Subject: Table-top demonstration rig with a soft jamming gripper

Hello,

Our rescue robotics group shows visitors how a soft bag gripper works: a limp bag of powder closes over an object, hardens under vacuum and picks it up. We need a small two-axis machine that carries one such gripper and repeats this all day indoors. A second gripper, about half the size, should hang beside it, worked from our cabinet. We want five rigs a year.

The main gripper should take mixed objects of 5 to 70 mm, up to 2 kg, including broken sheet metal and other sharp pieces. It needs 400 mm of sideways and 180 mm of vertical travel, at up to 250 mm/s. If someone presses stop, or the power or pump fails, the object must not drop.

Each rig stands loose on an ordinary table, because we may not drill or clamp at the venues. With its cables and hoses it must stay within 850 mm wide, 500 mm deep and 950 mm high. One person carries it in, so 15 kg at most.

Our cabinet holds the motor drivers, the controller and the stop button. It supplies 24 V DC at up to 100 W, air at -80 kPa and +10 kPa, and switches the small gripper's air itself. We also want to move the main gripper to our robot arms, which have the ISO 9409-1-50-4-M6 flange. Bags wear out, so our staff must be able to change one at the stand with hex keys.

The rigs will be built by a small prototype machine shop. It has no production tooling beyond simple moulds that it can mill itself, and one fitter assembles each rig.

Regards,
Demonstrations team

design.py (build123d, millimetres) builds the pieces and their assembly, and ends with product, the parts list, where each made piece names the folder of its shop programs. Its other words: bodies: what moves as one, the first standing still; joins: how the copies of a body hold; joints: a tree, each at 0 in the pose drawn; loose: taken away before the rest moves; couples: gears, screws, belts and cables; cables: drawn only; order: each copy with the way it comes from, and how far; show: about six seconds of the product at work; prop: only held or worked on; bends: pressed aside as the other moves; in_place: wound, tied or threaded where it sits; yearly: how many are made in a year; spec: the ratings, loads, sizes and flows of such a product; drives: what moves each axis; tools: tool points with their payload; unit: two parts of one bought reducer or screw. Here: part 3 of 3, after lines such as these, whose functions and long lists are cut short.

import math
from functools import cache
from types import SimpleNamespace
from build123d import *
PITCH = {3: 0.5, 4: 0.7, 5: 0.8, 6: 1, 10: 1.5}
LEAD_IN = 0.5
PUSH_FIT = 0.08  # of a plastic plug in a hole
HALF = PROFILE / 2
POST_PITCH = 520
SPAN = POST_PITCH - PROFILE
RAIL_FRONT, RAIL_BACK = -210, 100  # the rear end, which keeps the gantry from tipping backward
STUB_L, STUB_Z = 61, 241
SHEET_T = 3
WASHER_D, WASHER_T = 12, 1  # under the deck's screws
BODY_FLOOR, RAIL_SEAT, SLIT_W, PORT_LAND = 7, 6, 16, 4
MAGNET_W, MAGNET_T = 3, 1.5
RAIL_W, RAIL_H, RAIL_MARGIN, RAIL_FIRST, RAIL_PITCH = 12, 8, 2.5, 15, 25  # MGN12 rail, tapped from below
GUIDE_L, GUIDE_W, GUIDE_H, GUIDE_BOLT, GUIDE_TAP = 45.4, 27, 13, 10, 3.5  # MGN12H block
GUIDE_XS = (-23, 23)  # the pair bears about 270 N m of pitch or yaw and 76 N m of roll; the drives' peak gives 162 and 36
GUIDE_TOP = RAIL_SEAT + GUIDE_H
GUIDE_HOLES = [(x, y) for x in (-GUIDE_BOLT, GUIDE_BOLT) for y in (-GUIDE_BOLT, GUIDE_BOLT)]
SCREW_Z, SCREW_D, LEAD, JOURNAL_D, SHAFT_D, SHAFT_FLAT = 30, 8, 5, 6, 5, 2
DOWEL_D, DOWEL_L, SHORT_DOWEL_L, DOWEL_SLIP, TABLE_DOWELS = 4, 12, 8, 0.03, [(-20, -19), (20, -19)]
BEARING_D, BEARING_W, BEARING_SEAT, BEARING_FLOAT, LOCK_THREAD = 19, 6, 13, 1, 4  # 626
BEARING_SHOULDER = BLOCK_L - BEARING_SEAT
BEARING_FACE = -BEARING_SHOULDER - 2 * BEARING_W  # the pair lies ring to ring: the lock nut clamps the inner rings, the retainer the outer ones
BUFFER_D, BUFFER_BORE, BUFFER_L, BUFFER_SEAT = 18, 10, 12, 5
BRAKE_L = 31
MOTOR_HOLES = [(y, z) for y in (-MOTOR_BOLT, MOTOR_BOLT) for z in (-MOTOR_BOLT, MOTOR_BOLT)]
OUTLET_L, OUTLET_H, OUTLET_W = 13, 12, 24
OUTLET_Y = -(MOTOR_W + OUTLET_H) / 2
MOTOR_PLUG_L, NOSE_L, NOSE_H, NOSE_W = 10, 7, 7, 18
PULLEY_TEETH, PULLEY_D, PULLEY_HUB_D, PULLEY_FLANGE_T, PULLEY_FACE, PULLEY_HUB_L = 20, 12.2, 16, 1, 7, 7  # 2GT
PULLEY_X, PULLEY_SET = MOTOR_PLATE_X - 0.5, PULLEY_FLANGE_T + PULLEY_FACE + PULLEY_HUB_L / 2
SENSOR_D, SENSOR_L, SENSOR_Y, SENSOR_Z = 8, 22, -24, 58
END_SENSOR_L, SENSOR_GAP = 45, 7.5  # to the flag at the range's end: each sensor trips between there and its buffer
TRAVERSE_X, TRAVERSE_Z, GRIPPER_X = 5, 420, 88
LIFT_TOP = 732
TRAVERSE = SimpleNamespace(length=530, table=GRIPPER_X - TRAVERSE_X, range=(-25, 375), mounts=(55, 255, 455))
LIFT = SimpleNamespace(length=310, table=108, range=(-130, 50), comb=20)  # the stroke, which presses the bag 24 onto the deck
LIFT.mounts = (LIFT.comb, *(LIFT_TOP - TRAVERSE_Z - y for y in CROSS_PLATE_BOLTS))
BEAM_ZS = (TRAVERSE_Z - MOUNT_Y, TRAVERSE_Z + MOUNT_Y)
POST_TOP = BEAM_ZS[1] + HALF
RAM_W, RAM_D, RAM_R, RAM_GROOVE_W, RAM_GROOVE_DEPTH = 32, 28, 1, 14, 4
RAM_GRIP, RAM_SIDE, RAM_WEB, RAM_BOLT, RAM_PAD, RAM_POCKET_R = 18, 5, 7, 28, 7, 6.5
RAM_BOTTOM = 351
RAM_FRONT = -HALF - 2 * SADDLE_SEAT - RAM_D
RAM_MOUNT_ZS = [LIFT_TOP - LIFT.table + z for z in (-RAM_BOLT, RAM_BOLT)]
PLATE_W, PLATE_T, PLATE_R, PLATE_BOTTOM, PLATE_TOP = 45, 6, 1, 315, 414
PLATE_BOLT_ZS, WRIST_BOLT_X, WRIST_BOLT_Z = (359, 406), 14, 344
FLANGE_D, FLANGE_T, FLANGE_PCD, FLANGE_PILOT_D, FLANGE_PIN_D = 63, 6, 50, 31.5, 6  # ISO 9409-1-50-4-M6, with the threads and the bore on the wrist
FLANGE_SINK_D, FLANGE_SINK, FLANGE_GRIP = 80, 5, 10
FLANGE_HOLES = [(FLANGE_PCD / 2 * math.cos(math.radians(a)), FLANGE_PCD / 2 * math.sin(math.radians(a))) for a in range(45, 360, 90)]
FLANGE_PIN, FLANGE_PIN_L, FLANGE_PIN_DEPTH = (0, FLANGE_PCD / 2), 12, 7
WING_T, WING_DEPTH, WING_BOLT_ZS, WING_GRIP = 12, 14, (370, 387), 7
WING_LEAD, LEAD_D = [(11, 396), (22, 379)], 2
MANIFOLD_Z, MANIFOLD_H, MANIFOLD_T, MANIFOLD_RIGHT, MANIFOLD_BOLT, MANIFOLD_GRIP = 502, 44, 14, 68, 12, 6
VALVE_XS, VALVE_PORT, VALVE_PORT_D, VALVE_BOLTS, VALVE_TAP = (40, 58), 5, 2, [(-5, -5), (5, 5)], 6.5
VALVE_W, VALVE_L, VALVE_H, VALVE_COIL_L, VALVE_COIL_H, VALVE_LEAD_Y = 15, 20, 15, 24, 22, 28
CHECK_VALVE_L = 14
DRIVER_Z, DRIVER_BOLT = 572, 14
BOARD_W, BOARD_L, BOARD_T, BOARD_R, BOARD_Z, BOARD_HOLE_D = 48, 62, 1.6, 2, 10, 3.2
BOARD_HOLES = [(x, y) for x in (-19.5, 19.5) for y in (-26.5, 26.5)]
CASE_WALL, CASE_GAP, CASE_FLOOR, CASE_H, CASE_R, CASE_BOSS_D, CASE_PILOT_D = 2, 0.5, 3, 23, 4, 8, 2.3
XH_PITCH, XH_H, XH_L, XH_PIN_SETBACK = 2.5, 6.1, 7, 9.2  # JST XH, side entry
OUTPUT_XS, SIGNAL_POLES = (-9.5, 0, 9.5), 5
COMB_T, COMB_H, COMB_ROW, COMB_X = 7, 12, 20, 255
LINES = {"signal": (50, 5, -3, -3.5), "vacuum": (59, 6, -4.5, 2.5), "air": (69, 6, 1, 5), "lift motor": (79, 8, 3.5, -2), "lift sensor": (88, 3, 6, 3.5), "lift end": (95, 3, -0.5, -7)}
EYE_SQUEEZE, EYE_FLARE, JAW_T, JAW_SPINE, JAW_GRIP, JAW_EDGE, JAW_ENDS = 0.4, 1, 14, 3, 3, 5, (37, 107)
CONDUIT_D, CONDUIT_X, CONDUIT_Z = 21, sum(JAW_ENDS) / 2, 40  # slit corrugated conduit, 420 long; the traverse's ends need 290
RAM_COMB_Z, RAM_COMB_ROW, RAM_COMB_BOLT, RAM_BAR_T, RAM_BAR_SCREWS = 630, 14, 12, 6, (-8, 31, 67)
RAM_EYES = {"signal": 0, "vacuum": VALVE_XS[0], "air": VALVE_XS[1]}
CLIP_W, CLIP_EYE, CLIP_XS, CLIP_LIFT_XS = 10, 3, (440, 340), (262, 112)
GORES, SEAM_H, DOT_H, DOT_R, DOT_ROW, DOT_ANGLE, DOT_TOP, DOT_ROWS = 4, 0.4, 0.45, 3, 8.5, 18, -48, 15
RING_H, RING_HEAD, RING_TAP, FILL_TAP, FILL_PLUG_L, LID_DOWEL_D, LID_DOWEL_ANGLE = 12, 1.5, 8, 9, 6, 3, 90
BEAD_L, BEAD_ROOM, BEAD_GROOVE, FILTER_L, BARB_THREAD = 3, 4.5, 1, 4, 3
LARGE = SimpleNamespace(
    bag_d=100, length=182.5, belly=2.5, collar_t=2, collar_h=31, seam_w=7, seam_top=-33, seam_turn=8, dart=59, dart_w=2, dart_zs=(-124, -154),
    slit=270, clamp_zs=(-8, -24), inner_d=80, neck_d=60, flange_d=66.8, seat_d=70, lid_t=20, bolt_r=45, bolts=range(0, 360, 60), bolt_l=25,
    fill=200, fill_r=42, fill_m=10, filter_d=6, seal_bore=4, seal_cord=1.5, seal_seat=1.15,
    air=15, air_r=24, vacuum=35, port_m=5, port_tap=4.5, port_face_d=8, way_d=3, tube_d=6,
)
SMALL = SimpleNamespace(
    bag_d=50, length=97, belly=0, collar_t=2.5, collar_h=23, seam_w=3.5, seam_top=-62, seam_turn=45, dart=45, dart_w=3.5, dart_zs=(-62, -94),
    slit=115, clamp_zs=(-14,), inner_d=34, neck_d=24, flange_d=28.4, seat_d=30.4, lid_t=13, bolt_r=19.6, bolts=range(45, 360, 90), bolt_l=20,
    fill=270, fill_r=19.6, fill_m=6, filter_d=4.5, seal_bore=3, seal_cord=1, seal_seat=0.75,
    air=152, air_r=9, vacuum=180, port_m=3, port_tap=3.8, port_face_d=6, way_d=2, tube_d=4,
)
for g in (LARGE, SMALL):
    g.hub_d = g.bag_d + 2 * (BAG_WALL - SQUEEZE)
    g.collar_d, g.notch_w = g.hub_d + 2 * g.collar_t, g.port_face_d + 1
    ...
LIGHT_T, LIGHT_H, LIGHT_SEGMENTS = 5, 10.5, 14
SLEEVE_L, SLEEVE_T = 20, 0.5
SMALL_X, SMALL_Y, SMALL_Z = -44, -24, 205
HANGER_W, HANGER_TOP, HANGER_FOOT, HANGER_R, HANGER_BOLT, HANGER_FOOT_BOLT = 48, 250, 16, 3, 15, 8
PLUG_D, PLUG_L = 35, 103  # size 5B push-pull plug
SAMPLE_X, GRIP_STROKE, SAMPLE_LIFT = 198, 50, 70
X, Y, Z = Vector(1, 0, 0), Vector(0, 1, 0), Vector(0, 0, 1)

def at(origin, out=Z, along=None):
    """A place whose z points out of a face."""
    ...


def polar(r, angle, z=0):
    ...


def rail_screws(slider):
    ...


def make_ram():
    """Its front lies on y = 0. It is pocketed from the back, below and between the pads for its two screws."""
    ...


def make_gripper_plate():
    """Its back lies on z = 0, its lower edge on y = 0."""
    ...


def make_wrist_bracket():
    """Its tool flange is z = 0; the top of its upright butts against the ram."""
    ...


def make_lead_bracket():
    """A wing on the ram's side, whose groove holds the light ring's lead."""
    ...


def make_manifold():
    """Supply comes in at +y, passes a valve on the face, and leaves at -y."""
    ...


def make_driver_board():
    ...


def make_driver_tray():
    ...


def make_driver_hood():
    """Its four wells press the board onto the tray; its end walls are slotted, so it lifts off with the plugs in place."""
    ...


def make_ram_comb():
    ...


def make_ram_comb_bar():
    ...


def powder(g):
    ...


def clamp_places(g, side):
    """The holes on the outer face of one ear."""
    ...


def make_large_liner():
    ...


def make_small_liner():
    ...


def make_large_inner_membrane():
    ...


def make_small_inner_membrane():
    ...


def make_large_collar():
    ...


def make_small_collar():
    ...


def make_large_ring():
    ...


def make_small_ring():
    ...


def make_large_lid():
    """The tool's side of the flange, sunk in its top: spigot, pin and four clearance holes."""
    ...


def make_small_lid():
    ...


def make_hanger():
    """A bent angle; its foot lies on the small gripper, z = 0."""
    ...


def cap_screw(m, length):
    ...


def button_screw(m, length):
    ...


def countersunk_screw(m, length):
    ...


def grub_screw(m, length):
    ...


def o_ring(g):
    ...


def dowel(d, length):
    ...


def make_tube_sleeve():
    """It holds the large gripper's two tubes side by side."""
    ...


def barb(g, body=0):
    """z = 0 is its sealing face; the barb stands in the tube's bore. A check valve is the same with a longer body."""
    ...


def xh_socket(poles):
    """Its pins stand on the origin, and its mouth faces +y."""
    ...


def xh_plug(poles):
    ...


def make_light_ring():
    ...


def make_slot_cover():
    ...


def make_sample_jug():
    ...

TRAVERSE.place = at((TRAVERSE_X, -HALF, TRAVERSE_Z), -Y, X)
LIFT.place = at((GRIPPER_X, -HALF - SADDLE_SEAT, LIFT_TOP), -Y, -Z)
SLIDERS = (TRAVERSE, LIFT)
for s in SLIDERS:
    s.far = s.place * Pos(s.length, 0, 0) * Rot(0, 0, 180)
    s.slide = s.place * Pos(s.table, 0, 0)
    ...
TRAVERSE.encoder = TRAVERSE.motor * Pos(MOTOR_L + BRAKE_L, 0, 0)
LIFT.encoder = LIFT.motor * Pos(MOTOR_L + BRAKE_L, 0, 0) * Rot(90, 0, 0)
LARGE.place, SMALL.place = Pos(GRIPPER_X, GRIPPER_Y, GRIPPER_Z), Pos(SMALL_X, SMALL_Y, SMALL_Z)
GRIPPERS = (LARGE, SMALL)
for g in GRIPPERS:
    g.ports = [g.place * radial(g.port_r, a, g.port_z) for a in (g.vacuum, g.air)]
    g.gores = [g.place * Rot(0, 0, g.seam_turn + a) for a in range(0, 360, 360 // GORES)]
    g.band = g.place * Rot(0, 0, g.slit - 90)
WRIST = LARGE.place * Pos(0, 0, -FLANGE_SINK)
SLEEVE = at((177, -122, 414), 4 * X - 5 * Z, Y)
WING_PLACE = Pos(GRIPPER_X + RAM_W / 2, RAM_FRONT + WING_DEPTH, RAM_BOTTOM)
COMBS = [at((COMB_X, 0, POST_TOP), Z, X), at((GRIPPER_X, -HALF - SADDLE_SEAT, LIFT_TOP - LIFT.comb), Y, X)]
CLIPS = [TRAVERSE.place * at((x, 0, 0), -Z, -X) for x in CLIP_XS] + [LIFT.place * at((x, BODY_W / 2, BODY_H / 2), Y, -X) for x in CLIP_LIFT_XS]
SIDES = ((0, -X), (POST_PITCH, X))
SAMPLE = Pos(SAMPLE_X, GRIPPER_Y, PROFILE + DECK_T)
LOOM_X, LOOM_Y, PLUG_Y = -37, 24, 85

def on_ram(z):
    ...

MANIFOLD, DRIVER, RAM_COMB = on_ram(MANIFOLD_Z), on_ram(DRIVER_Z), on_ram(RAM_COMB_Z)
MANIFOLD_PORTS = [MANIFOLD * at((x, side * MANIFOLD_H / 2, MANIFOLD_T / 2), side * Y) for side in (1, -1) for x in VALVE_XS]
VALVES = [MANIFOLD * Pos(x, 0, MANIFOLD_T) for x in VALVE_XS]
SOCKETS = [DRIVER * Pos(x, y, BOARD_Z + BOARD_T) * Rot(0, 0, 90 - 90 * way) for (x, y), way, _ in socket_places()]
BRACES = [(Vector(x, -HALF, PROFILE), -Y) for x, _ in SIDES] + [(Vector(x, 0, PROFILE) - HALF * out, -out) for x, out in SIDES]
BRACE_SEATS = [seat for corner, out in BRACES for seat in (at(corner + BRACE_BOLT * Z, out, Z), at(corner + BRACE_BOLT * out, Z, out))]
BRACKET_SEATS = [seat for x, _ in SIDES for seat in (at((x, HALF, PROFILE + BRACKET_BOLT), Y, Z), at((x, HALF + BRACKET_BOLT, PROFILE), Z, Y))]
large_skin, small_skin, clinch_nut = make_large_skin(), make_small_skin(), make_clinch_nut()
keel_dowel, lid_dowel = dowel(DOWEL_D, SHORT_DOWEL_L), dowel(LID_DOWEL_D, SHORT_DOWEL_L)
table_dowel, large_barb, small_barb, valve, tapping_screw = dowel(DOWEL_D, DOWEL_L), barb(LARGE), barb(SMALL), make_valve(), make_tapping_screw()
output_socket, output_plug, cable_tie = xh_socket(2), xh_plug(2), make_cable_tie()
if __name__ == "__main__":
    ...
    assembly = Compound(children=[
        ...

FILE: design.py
        Pos(GRIPPER_X, RAM_FRONT, RAM_BOTTOM) * make_ram(),  # Ram-1
        *[on_ram(z) * Pos(0, 0, RAM_GRIP - RAM_D) * cap_screw(5, 25) for z in RAM_MOUNT_ZS],  # Ram screw
        Pos(GRIPPER_X, RAM_FRONT + RAM_GROOVE_DEPTH, PLATE_TOP + LEAD_IN) * make_slot_cover(),  # Slot cover-1
        on_ram(PLATE_BOTTOM) * make_gripper_plate(),  # Gripper plate-1
        *[on_ram(z) * Pos(0, 0, PLATE_T) * cap_screw(5, 16) for z in PLATE_BOLT_ZS],  # Plate screw
        *[on_ram(WRIST_BOLT_Z) * Pos(x, 0, PLATE_T) * cap_screw(4, 14) for x in (-WRIST_BOLT_X, WRIST_BOLT_X)],  # Wrist screw
        WRIST * make_wrist_bracket(),  # Wrist bracket-1
        *[WRIST * at((x, y, -FLANGE_GRIP), -Z) * cap_screw(6, 20) for x, y in FLANGE_HOLES],  # Foot screw
        WRIST * Pos(*FLANGE_PIN, -FLANGE_PIN_L / 2) * dowel(FLANGE_PIN_D, FLANGE_PIN_L),  # Flange pin-1
        WING_PLACE * make_lead_bracket(),  # Lead bracket-1
        *[WING_PLACE * at((WING_GRIP, 0, z - RAM_BOTTOM), X) * cap_screw(3, 12) for z in WING_BOLT_ZS],  # Lead bracket screw
        MANIFOLD * make_manifold(),  # Manifold-1
        *[MANIFOLD * Pos(0, y, MANIFOLD_GRIP) * cap_screw(5, 16) for y in (-MANIFOLD_BOLT, MANIFOLD_BOLT)],  # Manifold screw
        VALVES[0] * valve,  # Vacuum valve-1
        VALVES[1] * valve,  # Solenoid valve-1

        *[place * Pos(x, y, VALVE_H) * cap_screw(3, 20) for place in VALVES for x, y in VALVE_BOLTS],  # Valve screw
        *[place * large_barb for place in LARGE.ports + MANIFOLD_PORTS[1:]],  # Large barb
        MANIFOLD_PORTS[0] * barb(LARGE, CHECK_VALVE_L),  # Check valve-1
        SLEEVE * make_tube_sleeve(),  # Tube sleeve-1
        DRIVER * make_driver_tray(),  # Driver tray-1
        *[DRIVER * Pos(0, y, CASE_FLOOR) * button_screw(5, 12) for y in (-DRIVER_BOLT, DRIVER_BOLT)],  # Tray screw
        DRIVER * Pos(0, 0, BOARD_Z) * make_driver_board(),  # Driver board-1
        SOCKETS[0] * xh_socket(SIGNAL_POLES),  # Signal socket-1
        SOCKETS[0] * xh_plug(SIGNAL_POLES),  # Signal plug-1
        *[place * output_socket for place in SOCKETS[1:]],  # Output socket
        *[place * output_plug for place in SOCKETS[1:]],  # Output plug
        DRIVER * make_driver_hood(),  # Driver hood-1
        *[DRIVER * Pos(x, y, BOARD_Z + BOARD_T + CASE_WALL) * tapping_screw for x, y in BOARD_HOLES],  # Hood screw
        RAM_COMB * make_ram_comb(),  # Ram comb-1
        RAM_COMB * Pos(0, RAM_COMB_BOLT, CASE_FLOOR) * button_screw(5, 12),  # Tray screw-3
        RAM_COMB * make_ram_comb_bar(),  # Ram comb bar-1
        *[RAM_COMB * Pos(x, 0, RAM_COMB_ROW + JAW_GRIP) * tapping_screw for x in RAM_BAR_SCREWS],  # Bar screw

        LARGE.place * make_large_ring(),  # Large ring-1
        LARGE.place * Pos(polar(LARGE.bolt_r, LARGE.vacuum, LARGE.ring_z - RING_H)) * dowel(LARGE.filter_d + PUSH_FIT, FILTER_L),  # Large filter-1
        LARGE.place * make_large_inner_membrane(),  # Large inner membrane-1
        LARGE.place * powder(LARGE),  # Large powder-1
        LARGE.place * make_large_liner(),  # Large liner-1
        *[place * large_skin for place in LARGE.gores],  # Large skin
        LARGE.place * make_large_lid(),  # Large lid-1
        *[LARGE.place * Pos(polar(LARGE.bolt_r, a)) * countersunk_screw(3, LARGE.bolt_l) for a in LARGE.bolts],  # Large lid screw
        LARGE.place * Pos(polar(LARGE.bolt_r, LARGE.vacuum, LARGE.ring_z - LARGE.seal_seat / 2)) * o_ring(LARGE),  # Large port seal-1
        LARGE.place * Pos(polar(LARGE.fill_r, LARGE.fill, LARGE.ring_z)) * grub_screw(LARGE.fill_m, FILL_PLUG_L),  # Large filling plug-1
        LARGE.band * make_large_collar(),  # Large collar-1
        LARGE.place * Pos(0, 0, -LARGE.collar_h) * make_light_ring(),  # Light ring-1
        SMALL.place * make_small_ring(),  # Small ring-1
        SMALL.place * Pos(polar(SMALL.bolt_r, SMALL.vacuum, SMALL.ring_z - RING_H)) * dowel(SMALL.filter_d + PUSH_FIT, FILTER_L),  # Small filter-1
        SMALL.place * make_small_inner_membrane(),  # Small inner membrane-1
        SMALL.place * powder(SMALL),  # Small powder-1
        SMALL.place * make_small_liner(),  # Small liner-1
        *[place * small_skin for place in SMALL.gores],  # Small skin
        SMALL.place * make_small_lid(),  # Small lid-1
        *[SMALL.place * Pos(polar(SMALL.bolt_r, a)) * countersunk_screw(3, SMALL.bolt_l) for a in SMALL.bolts],  # Small lid screw
        SMALL.place * Pos(polar(SMALL.bolt_r, SMALL.vacuum, SMALL.ring_z - SMALL.seal_seat / 2)) * o_ring(SMALL),  # Small port seal-1
        SMALL.place * Pos(polar(SMALL.fill_r, SMALL.fill, SMALL.ring_z)) * grub_screw(SMALL.fill_m, FILL_PLUG_L),  # Small filling plug-1
        SMALL.band * make_small_collar(),  # Small collar-1
        *[place * small_barb for place in SMALL.ports],  # Small barb
        SMALL.place * make_hanger(),  # Hanger-1
        *[SMALL.place * Pos(x, 0, SHEET_T) * cap_screw(3, 8) for x in (-HANGER_FOOT_BOLT, HANGER_FOOT_BOLT)],  # Hanger screw
        *[g.place * Pos(polar(g.bolt_r, LID_DOWEL_ANGLE, g.ring_z - SHORT_DOWEL_L / 2)) * lid_dowel for g in GRIPPERS],  # Lid dowel
        *[g.band * place * clinch_nut for g in GRIPPERS for place in clamp_places(g, -1)],  # Collar nut
        *[g.band * place * cap_screw(3, 10) for g in GRIPPERS for place in clamp_places(g, 1)],  # Collar screw

        SAMPLE * make_sample_jug(),  # Sample jug-1
    ])


# ---------------------------------------------------------------- the product


def copies(name, *numbers):
    return [f"{name}-{n}" for n in numbers]


def first(name, count):
    return copies(name, *range(1, count + 1))


def share(s, name, count=1):
    """One slider's copies of a piece that both have."""
    return copies(name, *[SLIDERS.index(s) * count + n + 1 for n in range(count)])


def own(s, *names):
    """The copies of pieces that only this slider or gripper has."""
    return [f"{s.name} {name}-1" for name in names]


def made(name, material, finish, **more):
    return {name: {"folder": name.lower().replace(" ", "_"), "material": material, "finish": finish, **more}}


def thread(d, start, end, male=False, pitch=None):
    return {"male": male, "d": d, "pitch": pitch or PITCH[d], "from": list(start), "to": list(end)}


def spot(place, x=0, y=0, z=0):
    return [round(v, 3) for v in (place * Pos(x, y, z)).position]


def way(place, x=0, y=0, z=1):
    return [round(v, 4) for v in (place * Pos(x, y, z)).position - place.position]


def put(names, direction, travel, **more):
    return {"put": [names] if isinstance(names, str) else names, "from": list(direction), "travel": travel, **more}


PROFILE_ALLOY, SHEET_ALLOY, MILLED, BLACK_ANODISED = "aluminium 6063-T6", "aluminium 5052-H32", "aluminium 6061-T6", "black anodised"
FLAG_STEEL = "galvanised steel DX51D"
TRAVERSE.name, TRAVERSE.base, TRAVERSE.mover = "Traverse", "frame", "carriage"
LIFT.name, LIFT.base, LIFT.mover = "Lift", "carriage", "ram"
LARGE.name, SMALL.name = "Large", "Small"
for s in SLIDERS:
    s.joint = s.name.lower()
    s.motor_parts = own(s, "motor flange", "stator", "motor rear", "brake", "encoder")
    s.rail_screws = first(f"{s.name} rail screw", len(rail_screws(s)))
    s.guide_blocks, s.magnets = first(f"{s.name} guide block", len(GUIDE_XS)), first(f"{s.name} magnet strip", 2)
LARGE.clamps, SMALL.clamps = (1, 2), (3,)
for n, g in enumerate(GRIPPERS):
    g.skins, g.dowel = first(f"{g.name} skin", GORES), f"Lid dowel-{n + 1}"
    g.layers = g.skins + own(g, "liner", "powder", "inner membrane")
    g.screws, g.barbs = first(f"{g.name} lid screw", len(g.bolts)), first(f"{g.name} barb", 2)
    g.clamp_screws, g.clamp_nuts = copies("Collar screw", *g.clamps), copies("Collar nut", *g.clamps)


def fixed_parts(s):
    counts = {"Drive block": 1, "End block": 1, "Buffer": 2, "Bearing outer ring": 3, "Bearing retainer": 1, "Motor plate": 1, "End cap": 1, "Block screw": 8,
              "Motor screw": 4, "Belt": 1, "Belt cover": 1, "Cover screw": 2, "Sensor holder": 1, "End holder": 1, "Holder screw": 4, "Motor plug": 1, "Sensor insert": 2,
              "Limit sensor": 1, "End sensor": 1, "Sensor screw": 2}
    return own(s, "body", "rail", "strip") + s.magnets + s.motor_parts + s.rail_screws + [c for name, n in counts.items() for c in share(s, name, n)]


def moving_parts(s):
    counts = {"Nut block": 1, "Guide screw": 8, "Flange screw": 4, "Table": 1, "Table screw": 2, "Link screw": 2, "Keel dowel": 2, "Table dowel": 2, "Strip lifter": 1,
              "Strip guide": 2, "Saddle screw": 4, "Sensor flag": 2, "Flag screw": 4}
    return s.guide_blocks + own(s, "ball nut") + [c for name, n in counts.items() for c in share(s, name, n)]


def turning_bodies(s):
    pulleys, set_screws = share(s, "Pulley", 2), share(s, "Set screw", 2)
    return {f"{s.joint} screw": [*own(s, "ball screw"), *share(s, "Bearing inner ring", 3), *share(s, "Lock nut", 2), pulleys[0], set_screws[0]],
            f"{s.joint} rotor": [*own(s, "rotor"), pulleys[1], set_screws[1]]}


def slider_pieces(s):
    motor = {"bought": "closed-loop stepper motor NEMA 17, 24 V 1.7 A, 0.3 N m, with absolute encoder and 24 V spring brake" + " set to 0.03 N m" * (s is TRAVERSE)}
    guide = {"bought": f"miniature linear guide MGN12H, two blocks on a rail {s.length - 2 * RAIL_MARGIN:g} tapped from below", "material": "bearing steel 100Cr6", "finish": "steel"}
    screw = {"bought": f"rolled ball screw 8 x 5 with flanged nut, machined ends, track {s.length + 2 * BEARING_SHOULDER + BEARING_FLOAT}", "material": "bearing steel 100Cr6", "finish": "steel"}
    far = s.length + BEARING_SHOULDER + BEARING_FLOAT + BEARING_W
    return {
        **made(f"{s.name} body", MILLED, "aluminium"),
        **made(f"{s.name} strip", "stainless spring steel 301", "#7d8790 stainless steel", flexible=True),  # hard rolled, and so magnetic
        f"{s.name} magnet strip": {"bought": f"self-adhesive magnetic strip {MAGNET_W} x {MAGNET_T} x {s.length}", "material": "PVC", "finish": "black plastic", "grams": round(0.016 * s.length)},
        f"{s.name} rail": {**guide, "grams": round(0.65 * (s.length - 2 * RAIL_MARGIN)), "threads": [thread(4, (x, 0, RAIL_SEAT), (x, 0, RAIL_SEAT + RAIL_H)) for x in rail_screws(s)]},
        f"{s.name} guide block": {**guide, "grams": 54, "threads": [thread(3, (x, y, GUIDE_TOP), (x, y, GUIDE_TOP - GUIDE_TAP)) for x, y in GUIDE_HOLES]},
        f"{s.name} rail screw": {"bought": "ISO10642 M4x12"},
        f"{s.name} ball screw": {**screw, "grams": round(0.35 * s.length + 15), "threads": [thread(JOURNAL_D, (x, 0, 0), (x + LOCK_THREAD + LEAD_IN, 0, 0), True, 0.75) for x in (BEARING_FACE - LOCK_THREAD, far - LEAD_IN)]},
        f"{s.name} ball nut": {**screw, "grams": 45},
        f"{s.name} motor flange": {**motor, "finish": "aluminium", "grams": 35, "threads": [thread(3, (0, y, z), (5, y, z)) for y, z in MOTOR_HOLES]},
        f"{s.name} stator": {**motor, "finish": "black paint", "grams": 190},
        f"{s.name} motor rear": {**motor, "finish": "aluminium", "grams": 80},
        f"{s.name} encoder": {**motor, "finish": "black plastic", "grams": 60},
        f"{s.name} rotor": {**motor, "finish": "steel", "grams": 75},
        f"{s.name} brake": {**motor, "finish": "black paint", "grams": 170},
    }


def gripper_pieces(g):
    return {
        **made(f"{g.name} ring", MILLED, BLACK_ANODISED),
        **made(f"{g.name} lid", MILLED, BLACK_ANODISED),
        **made(f"{g.name} collar", SHEET_ALLOY, BLACK_ANODISED),
        **made(f"{g.name} inner membrane", "silicone", "white rubber"),
        **made(f"{g.name} liner", "silicone", "white rubber"),
        **made(f"{g.name} skin", "fabric", "#d5d8dc fabric"),  # a cut-resistant knit, sold with its grip dots
        f"{g.name} powder": {"bought": "ground coffee, loose fill", "material": "foam", "finish": "#4a3020 foam", "grams": 140 if g is LARGE else 25},
        f"{g.name} filter": {"bought": f"porous PE filter plug for a {g.filter_d} mm hole, {FILTER_L} long, 50 micron", "material": "HDPE", "finish": "white plastic", "grams": 0.1},  # 0.3 over its hole, drawn squeezed
        f"{g.name} barb": {"bought": f"barb fitting M{g.port_m} with gasket, for {g.tube_d} mm tube", "material": "brass C360", "finish": "nickel", "threads": [thread(g.port_m, (0, 0, 0), (0, 0, -BARB_THREAD), True)]},
        f"{g.name} lid screw": {"bought": f"ISO10642 M3x{g.bolt_l}", "finish": "blackened steel"},
        f"{g.name} port seal": {"bought": f"ORING {g.seal_bore}x{g.seal_cord}"},
        f"{g.name} filling plug": {"bought": f"hex socket screw plug M{g.fill_m} x {FILL_PLUG_L}, with a PTFE sealing coat", "material": "stainless steel 303", "finish": "stainless steel",
                                   "threads": [thread(g.fill_m, (0, 0, 0), (0, 0, -FILL_PLUG_L), True)]},
    }


def slider_steps(s):
    """A slider is built on the bench: the guide and the screw go into the body from its end."""
    ahead, back, top, under = way(s.place, 1, 0, 0), way(s.place, -1, 0, 0), way(s.place), way(s.place, z=-1)
    inner, outer, nuts, block_screws = share(s, "Bearing inner ring", 3), share(s, "Bearing outer ring", 3), share(s, "Lock nut", 2), share(s, "Block screw", 8)
    blocks, buffers = share(s, "Drive block") + share(s, "End block"), share(s, "Buffer", 2)
    return [
        {"put": own(s, "body")}, put(s.magnets, top, 10),
        {"group": f"{s.joint} train", "steps": [
            {"put": own(s, "rail") + s.guide_blocks}, put(share(s, "Nut block"), top, 30), put(share(s, "Guide screw", 8), top, 30), put(share(s, "Keel dowel", 2), top, 15),
            put(own(s, "ball screw", "ball nut"), ahead, s.table + 100), put(share(s, "Flange screw", 4), ahead, 15)]},
        put(f"@{s.joint} train", back, s.length + 30), put(s.rail_screws, under, 20),
        *[{"group": f"{block} buffered", "steps": [{"put": [block]}, put(buffer, inward, 15)]} for block, buffer, inward in zip(blocks, buffers, (ahead, back))],
        put(f"@{blocks[0]} buffered", back, 60), put([inner[1], outer[1]], back, 40), put([inner[0], outer[0]], back, 40), put(nuts[0], back, 25),
        put(f"@{blocks[1]} buffered", ahead, 40), put([inner[2], outer[2]], ahead, 20), put(nuts[1], ahead, 15),
        put(share(s, "End cap"), ahead, 10), put(block_screws[4:], ahead, 40), put(share(s, "Motor plate"), back, 25), put(block_screws[:4], back, 40),
        put(share(s, "Bearing retainer"), back, 25),
        put(s.motor_parts + own(s, "rotor"), ahead, 30), put(share(s, "Motor screw", 4), back, 15), put(share(s, "Motor plug"), back, 10),
        put(share(s, "Pulley", 2), back, 20), put(share(s, "Set screw", 2), top, 15),
        {"put": share(s, "Belt"), "in_place": "wound"},  # the closed belt is slipped over the pulleys with the motor slid in
        put(share(s, "Belt cover"), back, 25), put(share(s, "Cover screw", 2), back, 30),
        put(share(s, "Table"), top, 15), put(share(s, "Table screw", 2) + share(s, "Link screw", 2), top, 25), put(share(s, "Table dowel", 2), top, 15),
        put(share(s, "Strip lifter"), top, 15), put(own(s, "strip"), top, 20), put(share(s, "Strip guide", 2), top, 15),
        put(share(s, "Sensor holder") + share(s, "End holder"), top, 10), put(share(s, "Holder screw", 4), top, 15), put(share(s, "Sensor insert", 2), top, 10),
        put(share(s, "Limit sensor"), back, 30), put(share(s, "End sensor"), ahead, 50), put(share(s, "Sensor screw", 2), top, 10),
    ]


def flag_steps(s):
    """The flags go on once their plate is screwed to the table."""
    flags, screws = share(s, "Sensor flag", 2), share(s, "Flag screw", 4)
    return [step for n, out in enumerate((way(s.place, -1, 0, 0), way(s.place, 1, 0, 0))) for step in (put(flags[n], out, 10), put(screws[2 * n:2 * n + 2], out, 10))]


def gripper_steps(g, *on_lid):
    """The bags go on the closed hub and are filled through the plug, so they are renewed without opening the lid."""
    across = way(g.band, 1, 0, 0)
    return [
        {"put": own(g, "ring")}, put(own(g, "filter"), -Z, 10), put(g.dowel, Z, 10), put(own(g, "port seal"), Z, 10), put(own(g, "inner membrane"), -Z, 20),
        {"group": f"{g.name} top", "steps": [{"put": own(g, "lid")}, *on_lid]}, put(f"@{g.name} top", Z, 10), put(g.screws, Z, 30),
        put(own(g, "liner"), -Z, g.length),
        {"group": f"{g.name} bag", "steps": [{"put": g.skins[:1]}, *[put(gore, way(place, 0.7, 0.7, 0), 20) for gore, place in zip(g.skins[1:], g.gores[1:])]]},
        put(f"@{g.name} bag", -Z, g.length),
        {"group": f"{g.name} band", "steps": [{"put": own(g, "collar")}, put(g.clamp_nuts, way(g.band, -1, 0, 0), 5)]},
        put(f"@{g.name} band", Z, g.collar_h + 45), put(g.clamp_screws, across, 15),
        {"put": own(g, "powder"), "in_place": "poured"}, put(own(g, "filling plug"), Z, 30),
        *[put(name, way(port), 15) for name, port in zip(g.barbs, g.ports)],
    ]


# Drive rail: 24 V DC, 3.6 A at the peak, fused in the controller. The stop button cuts it, and both brakes then fall in.
#   Traverse motor, encoder and brake (1.7 A, and 0.1 A from the driver's brake output): own cable and plug, from the controller's driver 1.
#   Lift motor, encoder and brake (1.7 A, and 0.1 A from the driver's brake output): own cable and plug, from driver 2.
# Control rail: 24 V DC, 0.4 A. The stop button leaves it on.
#   Limit sensors and end sensors (10 mA each): own cables to the drivers' two limit inputs.
#   Driver board (0.35 A, fused): signal cable with 24 V, 0 V and three commands; it switches both valves and the light ring.
# Air: the controller gives -80 kPa and +10 kPa, and its vacuum switch tells it that the gripper holds. The small gripper's tubes are switched in the controller.
#   The vacuum valve is normally open and lets the room in only while it is powered; with the check valve before it, the powder stays jammed if power, signal or pump fail.
#   The air valve is normally closed: off, it opens the gripper's middle to the room.
# Each line's place in the loom; hoses and many-cored cables are each drawn as one cable
LOOM = {"traverse motor": (-2, -6), "traverse sensor": (4.5, -7.5), "lift motor": (4.5, 0), "lift sensor": (8.5, -4.5), "signal": (-4, 1), "vacuum": (-3, 7), "air": (3.5, 7.5),
        "small vacuum": (-9, 3.5), "small air": (-9, -3), "lift end": (9, 4.5), "traverse end": (10.5, -0.5)}


def via(body, point, direction):
    return [body, list(point), list(direction)]


def in_loom(line, z, bow=0):
    a, b = LOOM[line]
    return via("frame", (LOOM_X + a - bow, LOOM_Y + b, z), -Z)


def to_plug(line):
    """Down beside the left post and back toward the controller."""
    a, b = LOOM[line]
    return [in_loom(line, PLUG_D / 2 + 40), *[via("frame", (LOOM_X + a, y, PLUG_D / 2 + b), Y) for y in (LOOM_Y + 40, PLUG_Y)]]


def along_beam(line):
    """Through the ties on the back of the lower beam, and down the loom."""
    a, b = LOOM[line]
    return [*[via("frame", (along, LOOM_Y + b, BEAM_ZS[0] + 2 - a), -X) for along in (COMB_X - 20, HALF)], in_loom(line, 350), *to_plug(line)]


def in_conduit(a=0, b=0):
    """The loop from the cradle of the carriage's comb to that of the beam's."""
    return [*[via("carriage", spot(COMBS[1], CONDUIT_X + a, COMB_ROW + b, CONDUIT_Z + z), Y) for z in (0, COMB_H)],
            via("carriage", spot(COMBS[1], CONDUIT_X + a + 20, COMB_ROW + 70, CONDUIT_Z + 85 - b), X / 2 - Z),
            *[via("frame", spot(COMBS[0], CONDUIT_X + a, COMB_ROW - b, CONDUIT_Z + z), -Z) for z in (COMB_H, 0)]]


def from_carriage(line):
    x, _, a, b = LINES[line]
    return [*[via("carriage", spot(COMBS[1], x, COMB_ROW, z), Y) for z in (0, COMB_H)], *in_conduit(a, b),
            *[via("frame", spot(COMBS[0], x, COMB_ROW, z), -Z) for z in (COMB_H, 0)], *along_beam(line)]


def in_clips(body, clips):
    return [via(body, spot(clip, z=CLIP_EYE), way(clip, 1, 0, 0)) for clip in clips]


def barb_end(body, port, out=1, longer=0):
    return via(body, spot(port, z=6 + longer), way(port, z=out))


def plug_end(socket, x=0):
    return via("ram", spot(socket, x, XH_PIN_SETBACK + 5, XH_H / 2), way(socket, 0, 1, 0))


def service_loop(line):
    """Through the ram's comb, and over in a loop that is long enough for the lift's stroke."""
    x = GRIPPER_X + (RAM_EYES[line] + LINES[line][0]) / 2
    return [*[via("ram", spot(RAM_COMB, RAM_EYES[line], y, RAM_COMB_ROW), Z) for y in (-COMB_H / 2, COMB_H / 2)], via("ram", (x + HALF, RAM_FRONT + HALF, RAM_COMB_Z + 120), Y + X / 4)]


def cable(d, finish, *through):
    return {"d": d, "finish": finish, "through": list(through)}


def light_lead(y, colour):
    """One of the light ring's two wires, down the ram and through the groove in the lead bracket."""
    groove = [via("ram", spot(WING_PLACE, x, (LEAD_D - WING_T) / 2 + y, z - RAM_BOTTOM), X * 11 - Z * 17) for x, z in WING_LEAD]
    return cable(LEAD_D / 2, colour, plug_end(SOCKETS[3], 2.5 * y), via("ram", (102, y - 178, 490), -Z), via("ram", (114, y - 150, 430), -Z), *groove,
                 via("ram", (147, y - 138, 355), X - Z * 1.2), via("ram", (162, y - 128, 312), -Z),
                 via("ram", spot(LARGE.place, LARGE.collar_d / 2 + LIGHT_T + 4, 4 * y, LIGHT_H / 2 - LARGE.collar_h), -X))


BLACK, BLUE_TUBE = "black rubber", "#9fb0dc plastic"
OUTLET = (-OUTLET_L - MOTOR_PLUG_L, OUTLET_Y, 0)
CABLES = [
    cable(8, BLACK, via("frame", spot(TRAVERSE.encoder, *OUTLET), -X), via("frame", spot(TRAVERSE.encoder, OUTLET[0] - BRAKE_L, OUTLET_Y), -X), via("frame", (-16, -36, 334), Y / 4 - X - Z * 0.7), in_loom("traverse motor", 262), *to_plug("traverse motor")),
    cable(3, BLACK, via("frame", spot(TRAVERSE.sensor, -SENSOR_L), -X), via("frame", (-25, -68, 380), -Z), via("frame", (-27, -62, 330), Y / 2 - Z),
          in_loom("traverse sensor", 254), *to_plug("traverse sensor")),
    cable(3, BLACK, via("frame", spot(TRAVERSE.end_sensor, -END_SENSOR_L), X), via("frame", (577, -30, 432), Y), via("frame", (POST_PITCH, 16, TRAVERSE_Z), -X),
          *in_clips("frame", CLIPS[:2]), via("frame", (COMB_X + 20, 16, TRAVERSE_Z), Y / 2 - X), *along_beam("traverse end")),
    cable(8, BLACK, via("carriage", spot(LIFT.encoder, *OUTLET), Z), via("carriage", (60, -50, LIFT_TOP + 18), X + Z / 2), via("carriage", (128, -64, LIFT_TOP + 33), X - Y),
          via("carriage", (GRIPPER_X + LINES["lift motor"][0], -108, LIFT_TOP - 4), -Z), *from_carriage("lift motor")),
    cable(3, BLACK, via("carriage", spot(LIFT.sensor, -SENSOR_L), Z), via("carriage", (105, -130, LIFT_TOP + 46), X),
          via("carriage", (GRIPPER_X + LINES["lift sensor"][0], -120, LIFT_TOP - 7), -Z), *from_carriage("lift sensor")),
    cable(3, BLACK, via("carriage", spot(LIFT.end_sensor, -END_SENSOR_L), -Z), via("carriage", (117, -112, 384), Y + X / 4), via("carriage", (120, -94, 410), Z),
          *in_clips("carriage", CLIPS[2:]), via("carriage", (GRIPPER_X + LINES["lift end"][0], -100, LIFT_TOP - 62), Z), *from_carriage("lift end")),
    cable(CONDUIT_D, BLACK, *in_conduit()),
    cable(5, BLACK, plug_end(SOCKETS[0]), *service_loop("signal"), *from_carriage("signal")),
    *[cable(6, BLACK, barb_end("ram", port, longer=longer), *service_loop(line), *from_carriage(line)) for line, port, longer in zip(("vacuum", "air"), MANIFOLD_PORTS, (CHECK_VALVE_L, 0))],
    *[cable(6, BLUE_TUBE, barb_end("ram", port), *[via("ram", spot(SLEEVE, side * LARGE.tube_d / 2, 0, z), way(SLEEVE)) for z in (-SLEEVE_L / 2, SLEEVE_L / 2)],
            via("ram", (201, 4 * side - 105, 358), Y / 5 - Z), barb_end("ram", inlet, -1))
      for port, inlet, side in zip(MANIFOLD_PORTS[2:], LARGE.ports, (1, -1))],
    *[cable(2.5, BLACK, plug_end(socket), via("ram", spot(socket, 0, 30 + bow, 20), -Y), via("ram", spot(place, -14, VALVE_LEAD_Y - 4, VALVE_COIL_H + 26 + bow), X + Z / 4),
            via("ram", spot(place, 0, VALVE_LEAD_Y, VALVE_COIL_H + 7), Y))
      for socket, place, bow in zip(SOCKETS[1:3], VALVES[::-1], (6, 0))],
    *[light_lead(side * LEAD_D / 4, colour) for side, colour in ((-1, "#a9c9a0 plastic"), (1, "#d8dcc8 plastic"))],
    *[cable(4, "#cfd8dc plastic", barb_end("frame", port), via("frame", (-115, SMALL_Y + 6 - b / 2, 206 - b / 3), Z / 3 - X), via("frame", (-145 - b, 8, 210), Y - Z / 5),
            via("frame", (-110, 38 + b, 196 - b / 3), X - Z / 4), via("frame", (-70, 34 + b, 185 - b / 3), X - Z / 2), in_loom(line, 125, 7), *to_plug(line))
      for line, port in zip(("small vacuum", "small air"), SMALL.ports) for _, b in [LOOM[line]]],
]

SCREWS = {"Frame screw": "ISO4762 M5x25", "Brace screw": "ISO4762 M4x10", "Slot screw": "ISO4762 M4x8", "Comb screw": "ISO4762 M4x12", "Bar screw": "TAPPING 2.9x9.5",
          "Beam screw": "ISO4762 M4x20", "Guide screw": "ISO4762 M3x20", "Flange screw": "ISO4762 M3x10", "Block screw": "ISO4762 M4x35", "Motor screw": "ISO4762 M3x8",
          "Set screw": "ISO4026 M3x5", "Cover screw": "ISO4762 M3x12", "Table screw": "ISO10642 M4x10", "Link screw": "ISO10642 M4x14", "Sensor screw": "ISO4026 M3x5",
          "Saddle screw": "ISO4762 M4x10", "Cross plate screw": "ISO10642 M4x14", "Ram screw": "ISO4762 M5x25", "Plate screw": "ISO4762 M5x16",
          "Collar screw": "ISO4762 M3x10", "Lead bracket screw": "ISO4762 M3x12", "Manifold screw": "ISO4762 M5x16", "Valve screw": "ISO4762 M3x20", "Tray screw": "ISO7380 M5x12",
          "Hood screw": "TAPPING 2.9x9.5", "Holder screw": "ISO7380 M3x10", "Hanger screw": "ISO4762 M3x8", "Flag screw": "ISO7380 M3x6"}
STANDARD_PARTS = {"Lock nut": "ISO4035 M6x0.75", "Table dowel": "ISO2338 4x12", "Keel dowel": "ISO2338 4x8", "Lid dowel": "ISO2338 3x8", "Flange pin": "ISO2338 6x12",
                  "Sensor insert": "INSERT M3x4", "Collar nut": "CLINCH M3", "Bearing inner ring": "BEARING 626", "Bearing outer ring": "BEARING 626"}
VALVE_PAIR = ["Vacuum valve-1", "Solenoid valve-1"]
VALVE_UNIT = ["Manifold-1", *first("Manifold screw", 2), *VALVE_PAIR, *first("Valve screw", 4), "Check valve-1", *copies("Large barb", 3, 4, 5)]
BOARD_SOCKETS, BOARD_PLUGS = ["Signal socket-1", *first("Output socket", 3)], ["Signal plug-1", *first("Output plug", 3)]

product = {
    "name": "Omni-Gripper gantry with membrane jamming grippers",
    "yearly": 5,
    "pieces": {
        **{k: v for name in ("Side rail", "Cross rail", "Post", "Beam", "Stub arm", "Brace") for k, v in made(name, PROFILE_ALLOY, "aluminium").items()},
        **{k: v for name in ("Nut block", "Table", "Saddle", "Cross plate", "Ram", "Manifold") for k, v in made(name, MILLED, "aluminium").items()},
        **{k: v for name in ("Side plate", "End cap") for k, v in made(name, SHEET_ALLOY, "aluminium").items()},
        **{k: v for name in ("Belt cover", "Sensor holder", "Lead bracket", "Cable comb", "Comb bar", "Ram comb", "Ram comb bar", "Driver tray", "Driver hood")
           for k, v in made(name, "PA12", "black plastic").items()},
        **{k: v for name in ("Strip lifter", "Strip guide") for k, v in made(name, "PA12", "grey plastic").items()},
        **made("End holder", "PA12", "grey plastic", folder="sensor_holder"), **made("Bearing retainer", "brass C360", "brass"), **made("Sensor flag", FLAG_STEEL, "zinc steel"),
        **made("Drive block", MILLED, BLACK_ANODISED, folder="bearing_block"), **made("End block", MILLED, "aluminium", folder="bearing_block"),
        **made("Motor plate", MILLED, BLACK_ANODISED), **made("Gripper plate", MILLED, BLACK_ANODISED), **made("Wrist bracket", MILLED, BLACK_ANODISED),
        **made("Hanger", SHEET_ALLOY, BLACK_ANODISED), **made("Deck", "acrylic", "clear"), **made("Driver board", "FR4", "green plastic"),
        **slider_pieces(TRAVERSE), **slider_pieces(LIFT), **gripper_pieces(LARGE), **gripper_pieces(SMALL),
        **{name: {"bought": size, "finish": "stainless steel"} for name, size in SCREWS.items()},
        **{name: {"bought": size} for name, size in STANDARD_PARTS.items()},
        "Slot nut": {"bought": "slot nut M4 for 20 mm profile, slot 6", "material": "mild steel S235", "finish": "zinc steel", "threads": [thread(4, (0, 0, -0.6), (0, 0, -5.3))]},
        "Thumb screw": {"bought": "knurled thumb screw DIN 464 M4x8", "material": "stainless steel 303", "finish": "stainless steel", "threads": [thread(4, (0, 0, 0), (0, 0, -8), True)]},
        "Deck screw": {"bought": f"button head screw M4x12 with captive washer dia {WASHER_D}", "material": "stainless steel 304", "finish": "stainless steel",
                       "threads": [thread(4, (0, 0, 0), (0, 0, WASHER_T - 12), True)]},
        "Wrist screw": {"bought": "socket cap screw M4x14, class 12.9", "finish": "blackened steel", "grams": 2.4, "threads": [thread(4, (0, 0, 0), (0, 0, -14), True)]},
        "Foot screw": {"bought": "self-sealing socket cap screw M6x20, with an O-ring under its head", "material": "stainless steel 304", "finish": "stainless steel",
                       "threads": [thread(6, (0, 0, 0), (0, 0, -20), True)]},
        "Buffer": {"bought": f"urethane buffer ring {BUFFER_D} x {BUFFER_BORE} x {BUFFER_L}, 80 Shore A, 100 N/mm", "material": "rubber", "finish": "#c8762a rubber"},
        "Cable clip": {"bought": f"self-adhesive cable clip for dia {CLIP_EYE}", "material": "PA6", "finish": "black plastic"},
        "Tube sleeve": {"bought": f"clear shrink sleeve 12, {SLEEVE_L} long", "material": "PVC", "finish": "#aeb8e4 plastic"},
        "Corner bracket": {"bought": "die-cast corner bracket 20 x 20 for slot 6", "material": "aluminium A380", "finish": "aluminium"},
        "Profile cap": {"bought": "push-in end cap with ribbed pin, for 20 x 20 profile", "material": "PA6", "finish": "light grey plastic"},
        "Slot cover": {"bought": "self-adhesive cover strip 14 x 3", "material": "PVC", "finish": "#6f7478 plastic"},
        "Pulley": {"bought": "timing pulley 2GT, 20 teeth, bore 5", "material": MILLED, "finish": "aluminium", "threads": [thread(3, (-PULLEY_SET, 0, PULLEY_HUB_D / 2), (-PULLEY_SET, 0, SHAFT_D / 2))]},
        "Belt": {"bought": "timing belt 144-2GT-6", "material": "rubber CR", "finish": BLACK},  # drawn without its teeth
        "Motor plug": {"bought": "keyed plug of the motor's cable, for windings, encoder and brake, 3 A", "material": "PA6", "finish": "black plastic", "grams": 6},
        "Cable tie": {"bought": "screw-on tie saddle for M4, with cable tie 4.8 wide", "material": "PA6", "finish": "black plastic"},
        **{name: {"bought": f"inductive proximity sensor dia {SENSOR_D} x {length}, 24 V, range 6 mm on all metals", "finish": "stainless steel", "grams": round(length / 3)}
           for name, length in (("Limit sensor", SENSOR_L), ("End sensor", END_SENSOR_L))},
        **{name: {"bought": f"3/2 solenoid valve 15 mm for vacuum, normally {rest}, 24 V 2.5 W, orifice 1.6, with face seal and exhaust silencer", "finish": "dark grey plastic", "grams": 38}
           for name, rest in (("Vacuum valve", "open"), ("Solenoid valve", "closed"))},
        "Check valve": {"bought": "check valve M5 with gasket, for vacuum, opens at 3 kPa toward its barb for 6 mm tube", "material": "brass C360", "finish": "nickel",
                        "threads": [thread(LARGE.port_m, (0, 0, 0), (0, 0, -BARB_THREAD), True)]},
        "Light ring": {"bought": "self-adhesive LED strip in silicone, 10 x 310, 24 V 3 W", "material": "silicone", "finish": "#c5cbab plastic", "grams": 18},
        **{f"{kind} {part}": {"bought": f"JST XH {part}, {poles} poles, keyed, 3 A", "material": "PA6", "finish": "white plastic", "grams": 0.5}
           for kind, poles in (("Signal", SIGNAL_POLES), ("Output", 2)) for part in ("socket", "plug")},
        "Base plug": {"bought": "24 V DC power supply plug, push-pull size 5B, keyed, with cable collet and motor, signal and air contacts, 10 A", "finish": "black paint", "grams": 220},
        "Sample jug": {"bought": "sample: porcelain cream jug", "prop": True, "material": "porcelain", "finish": "white paint", "grams": 80},
    },
    "bodies": {
        "frame": ["Side rail-1"],
        "carriage": [*moving_parts(TRAVERSE), *fixed_parts(LIFT), "Cross plate-1", *first("Cross plate screw", 4), "Cable comb-2", *copies("Comb screw", 3, 4),
                     "Comb bar-2", *copies("Bar screw", 5, 6, 7, 8), *copies("Cable clip", 3, 4)],
        "ram": [*moving_parts(LIFT), "Saddle-1", "Ram-1", *first("Ram screw", 2), "Slot cover-1", "Gripper plate-1", *first("Plate screw", 2), *first("Wrist screw", 2),
                "Wrist bracket-1", *first("Foot screw", 4), "Flange pin-1", "Lead bracket-1", *first("Lead bracket screw", 2), *VALVE_UNIT,
                "Driver tray-1", *first("Tray screw", 3), "Driver board-1", *BOARD_SOCKETS, *BOARD_PLUGS, "Driver hood-1", *first("Hood screw", 4),
                "Ram comb-1", "Ram comb bar-1", *copies("Bar screw", 9, 10, 11), "Tube sleeve-1", *own(LARGE, "ring", "filter", "port seal", "filling plug", "lid", "collar"),
                LARGE.dowel, *LARGE.layers, *LARGE.screws, *LARGE.clamp_screws, *LARGE.clamp_nuts, *LARGE.barbs, "Light ring-1"],
        **turning_bodies(TRAVERSE), **turning_bodies(LIFT),
        "sample": ["Sample jug-1"],
    },

    "joins": [  # lock nuts, set screws and motor screws also go in with threadlocker
        *[[cap, bar, "press"] for cap, bar in zip(first("Profile cap", 7), copies("Side rail", 1, 1, 2, 2) + first("Post", 2) + ["Stub arm-1"])],
        *[[pin, share(s, "Table")[0], "press"] for s in SLIDERS for pin in share(s, "Table dowel", 2)],
        *[[*share(s, "Motor plug"), *own(s, "encoder"), "press"] for s in SLIDERS],  # plugs are held by their contacts and a latch
        *[[pin, *share(s, "Nut block"), "press"] for s in SLIDERS for pin in share(s, "Keel dowel", 2)],
        *[[buffer, block, "press"] for s in SLIDERS for buffer, block in zip(share(s, "Buffer", 2), share(s, "Drive block") + share(s, "End block"))],
        *[[magnet, *own(s, "body"), "glue"] for s in SLIDERS for magnet in s.magnets],
        *[[*share(s, "Strip lifter"), *share(s, "Table"), "glue"] for s in SLIDERS],
        *[[clip, *own(s, "body"), "glue"] for s in SLIDERS for clip in share(s, "Cable clip", 2)],
        # inserts are knurled, and pressed in hot
        *[[insert, holder, "press"] for s in SLIDERS for insert, holder in zip(share(s, "Sensor insert", 2), share(s, "Sensor holder") + share(s, "End holder"))],
        *[[*own(g, a, b), how] for g in GRIPPERS for a, b, how in (("filter", "ring", "press"), ("liner", "ring", "snap"), ("collar", "lid", "clamp"), ("powder", "liner", "rests"))],
        *[[g.skins[n - 1], gore, "sew"] for g in GRIPPERS for n, gore in enumerate(g.skins)],
        *[[gore, *own(g, "collar"), "clamp"] for g in GRIPPERS for gore in g.skins],
        *[[g.dowel, *own(g, "ring"), "press"] for g in GRIPPERS], *[[nut, *own(g, "collar"), "press"] for g in GRIPPERS for nut in g.clamp_nuts],
        *[[socket, other, how] for socket, plug in zip(BOARD_SOCKETS, BOARD_PLUGS) for other, how in (("Driver board-1", "solder"), (plug, "press"))],
        ["Flange pin-1", "Large lid-1", "press"], ["Slot cover-1", "Ram-1", "glue"], ["Light ring-1", "Large collar-1", "glue"],
    ],
    "joints": [
        *[joint for s in SLIDERS for joint in (
            {"name": s.joint, "type": "slide", "on": s.base, "moves": s.mover, "at": spot(s.slide, z=RAIL_SEAT + RAIL_H / 2), "axis": list(X if s is TRAVERSE else Z), "range": list(s.range)},
            {"name": f"{s.joint} screw", "type": "hinge", "on": s.base, "moves": f"{s.joint} screw", "at": spot(s.bearings[1]), "axis": way(s.place, 1, 0, 0)},
            {"name": f"{s.joint} rotor", "type": "hinge", "on": s.base, "moves": f"{s.joint} rotor", "at": spot(s.motor), "axis": way(s.place, 1, 0, 0)})],
        {"name": "sample", "type": "slide", "on": "frame", "moves": "sample", "at": spot(SAMPLE), "axis": list(Z), "range": [0, SAMPLE_LIFT], "loose": True},  # the jammed gripper lifts the jug
    ],
    "couples": [couple for s in SLIDERS for couple in (
        {"follows": f"{s.joint} screw", "drive": s.joint, "ratio": (-360 if s is TRAVERSE else 360) / LEAD, "between": own(s, "ball screw", "ball nut"), "unit": True},
        {"follows": f"{s.joint} rotor", "drive": f"{s.joint} screw", "between": share(s, "Pulley", 2)[::-1], "belt": share(s, "Belt")[0]})],
    # 0.18 N m running and 0.3 N m holding, on a lead of 5 at 90 %. A stepper's torque falls with speed: about 110 N are left at 250 mm/s
    "drives": [{"joint": s.joint, "by": own(s, "stator", "rotor"), "rated": 200, "peak": 330, "speed": 250, "brake": True} for s in SLIDERS],
    "tools": [{"on": "Large skin-1", "at": spot(LARGE.place, z=-LARGE.length), "payload_kg": 2}],
    "bends": [
        *[[layer, work] for layer in LARGE.layers for work in ("Sample jug-1", "Deck-1")],
        *[[*own(s, "strip"), other] for s in SLIDERS for other in share(s, "Strip lifter") + share(s, "Strip guide", 2) + share(s, "Table") + share(s, "Link screw", 2)],
    ],
    "cables": CABLES,
    "order": [
        {"put": ["Side rail-1"]}, put(first("Cross rail", 3), X, 20), put(copies("Slot nut", 6, 8, 21, 22, 23, 24), X, SPAN), put("Side rail-2", X, 20),
        put(copies("Slot nut", 2, 4, 10, 12, *range(13, 21)), -Y, RAIL_BACK - RAIL_FRONT), put(copies("Frame screw", 1, 2, 3), -X, 35), put(copies("Frame screw", 4, 5, 6), X, 35),
        put(first("Post", 2), Z, 20), put(copies("Slot nut", 1, 3, 5, 7, 9, 11), Z, POST_TOP), put(first("Corner bracket", 2), Y + Z, 20),
        *[put(f"Slot screw-{n + 1}", way(seat), 15) for n, seat in enumerate(BRACKET_SEATS)],
        *[put(f"Brace-{n + 1}", out + Z, 20) for n, (_, out) in enumerate(BRACES)],
        *[put(f"Brace screw-{n + 1}", way(seat), 30) for n, seat in enumerate(BRACE_SEATS)],
        {"group": "upper beam", "steps": [{"put": ["Beam-2"]}, put(copies("Slot nut", 27, 28), X, SPAN)]}, put("@upper beam", -Y, 30),
        {"group": "lower beam", "steps": [{"put": ["Beam-1"]}, put(copies("Slot nut", 29, 30), X, SPAN)]}, put("@lower beam", -Y, 30),
        put(copies("Frame screw", 7, 8), -X, 35), put(copies("Frame screw", 9, 10), X, 35),
        put("Stub arm-1", -X, 20), put("Frame screw-11", X, 35), put(copies("Slot nut", 25, 26), -X, STUB_L),
        put(copies("Profile cap", 1, 3), -Y, 10), put(copies("Profile cap", 2, 4), Y, 10), put(copies("Profile cap", 5, 6), Z, 10), put("Profile cap-7", -X, 10),
        *[step for n, (_, out) in enumerate(SIDES) for step in (put(f"Side plate-{n + 1}", out, 10), put(copies("Slot screw", 2 * n + 5, 2 * n + 6) + copies("Thumb screw", 2 * n + 1, 2 * n + 2), out, 15))],
        put("Deck-1", Z, 10), put(first("Deck screw", 4), Z, 15), put("Cable comb-1", Z, 10), put(copies("Comb screw", 1, 2), Z, 15),
        put("Comb bar-1", Y, 10), put(first("Bar screw", 4), Y, 25),
        {"group": "traverse", "steps": slider_steps(TRAVERSE)}, put("@traverse", -Y, 30), put(first("Beam screw", 6), Y, 30),
        put(first("Cable tie", 2), Y, 10), put(copies("Slot screw", 11, 12), Y, 15), put(first("Cable clip", 2), Y, 25),
        {"group": "lift", "steps": [*slider_steps(LIFT), put("Cross plate-1", Y, 10), put(first("Cross plate screw", 4), Y, 20), put("Cable comb-2", Y, 10), put(copies("Comb screw", 3, 4), Y, 15),
                                    put("Comb bar-2", -Z, 10), put(copies("Bar screw", 5, 6, 7, 8), -Z, 25), put(copies("Cable clip", 3, 4), X, 10)]},
        put("@lift", -Y, 30), put(share(TRAVERSE, "Saddle screw", 4), -Y, 20), *flag_steps(TRAVERSE),
        put("Saddle-1", -Y, 15), put(share(LIFT, "Saddle screw", 4), -Y, 20), *flag_steps(LIFT), put("Ram-1", -Y, 10), put(first("Ram screw", 2), -Y, 40),
        put("Slot cover-1", -Y, 10), put("Lead bracket-1", X, 10), put(first("Lead bracket screw", 2), X, 35),
        put("Gripper plate-1", -Y, 10), put(first("Plate screw", 2), -Y, 25),
        {"group": "large gripper", "steps": [*gripper_steps(LARGE, put("Flange pin-1", Z, 15), put("Wrist bracket-1", Z, 15), put(first("Foot screw", 4), -Z, 30)),
                                             {"put": ["Light ring-1"], "in_place": "wound"}]},
        put("@large gripper", -Z, 45), put(first("Wrist screw", 2), -Y, 20),
        {"group": "valves", "steps": [{"put": ["Manifold-1"]}, put(["Check valve-1", "Large barb-3"], Z, 10), put(copies("Large barb", 4, 5), -Z, 10), put(VALVE_PAIR, -Y, 10),
                                      put(first("Valve screw", 4), -Y, 25)]},
        put("@valves", -Y, 10), put(first("Manifold screw", 2), -Y, 30), put("Driver tray-1", -Y, 10), put(first("Tray screw", 2), -Y, 20),
        {"group": "board", "steps": [{"put": ["Driver board-1"]}, put(BOARD_SOCKETS, -Y, 10)]}, put("@board", -Y, 15), put("Driver hood-1", -Y, 25), put(first("Hood screw", 4), -Y, 25),
        put(BOARD_PLUGS[0], Z, 12), put(BOARD_PLUGS[1:], -Z, 9), put("Tube sleeve-1", way(SLEEVE), 25),
        put("Ram comb-1", -Y, 10), put("Tray screw-3", -Y, 20), put("Ram comb bar-1", -Y, 10), put(copies("Bar screw", 9, 10, 11), -Y, 20),
        {"group": "small gripper", "steps": [*gripper_steps(SMALL), put("Hanger-1", Z, 10), put(first("Hanger screw", 2), Z, 15)]},
        put("@small gripper", -Y, 40), put(copies("Slot screw", 9, 10), -Y, 15),
        put("Base plug-1", Y, 20), put("Sample jug-1", Z, 15),
    ],
    "show": [
        {"move": {"traverse": SAMPLE_X - GRIPPER_X}, "seconds": 0.8}, {"move": {"lift": -GRIP_STROKE}, "seconds": 0.6}, {"light": True, "seconds": 0.5},
        {"move": {"lift": SAMPLE_LIFT - GRIP_STROKE, "sample": SAMPLE_LIFT}, "seconds": 0.9}, {"move": {"lift": -GRIP_STROKE, "sample": 0}, "seconds": 0.9},
        {"light": False, "seconds": 0.3}, {"move": {"lift": 45}, "seconds": 0.6},
        {"move": {"traverse": 340}, "seconds": 1.1}, {"move": {"lift": -105}, "seconds": 0.8}, {"move": {"lift": 0}, "seconds": 0.6},
    ],
    "spec": {
        "grams": 10200,
        "volts": 24,
        "watts": 100,
        "mates": [["Wrist bracket-1", "PCD 50"], ["Large lid-1", "PCD 50"]],
        "loads": [{"on": "Large lid-1", "newtons": 20, "way": list(-Z)}],
        "flows": [{"of": "air", "bar": bar, "in": spot(port, z=11), "out": spot(g.place, *polar(r, angle, z)), "bore": 1.5}
                  for g in GRIPPERS for port, bar, r, angle, z in zip(g.ports, (-0.8, 0.1), (g.bolt_r, g.air_r), (g.vacuum, g.air), (g.ring_z - RING_H + FILTER_L + 1, g.ring_z + 1))],
    },
}
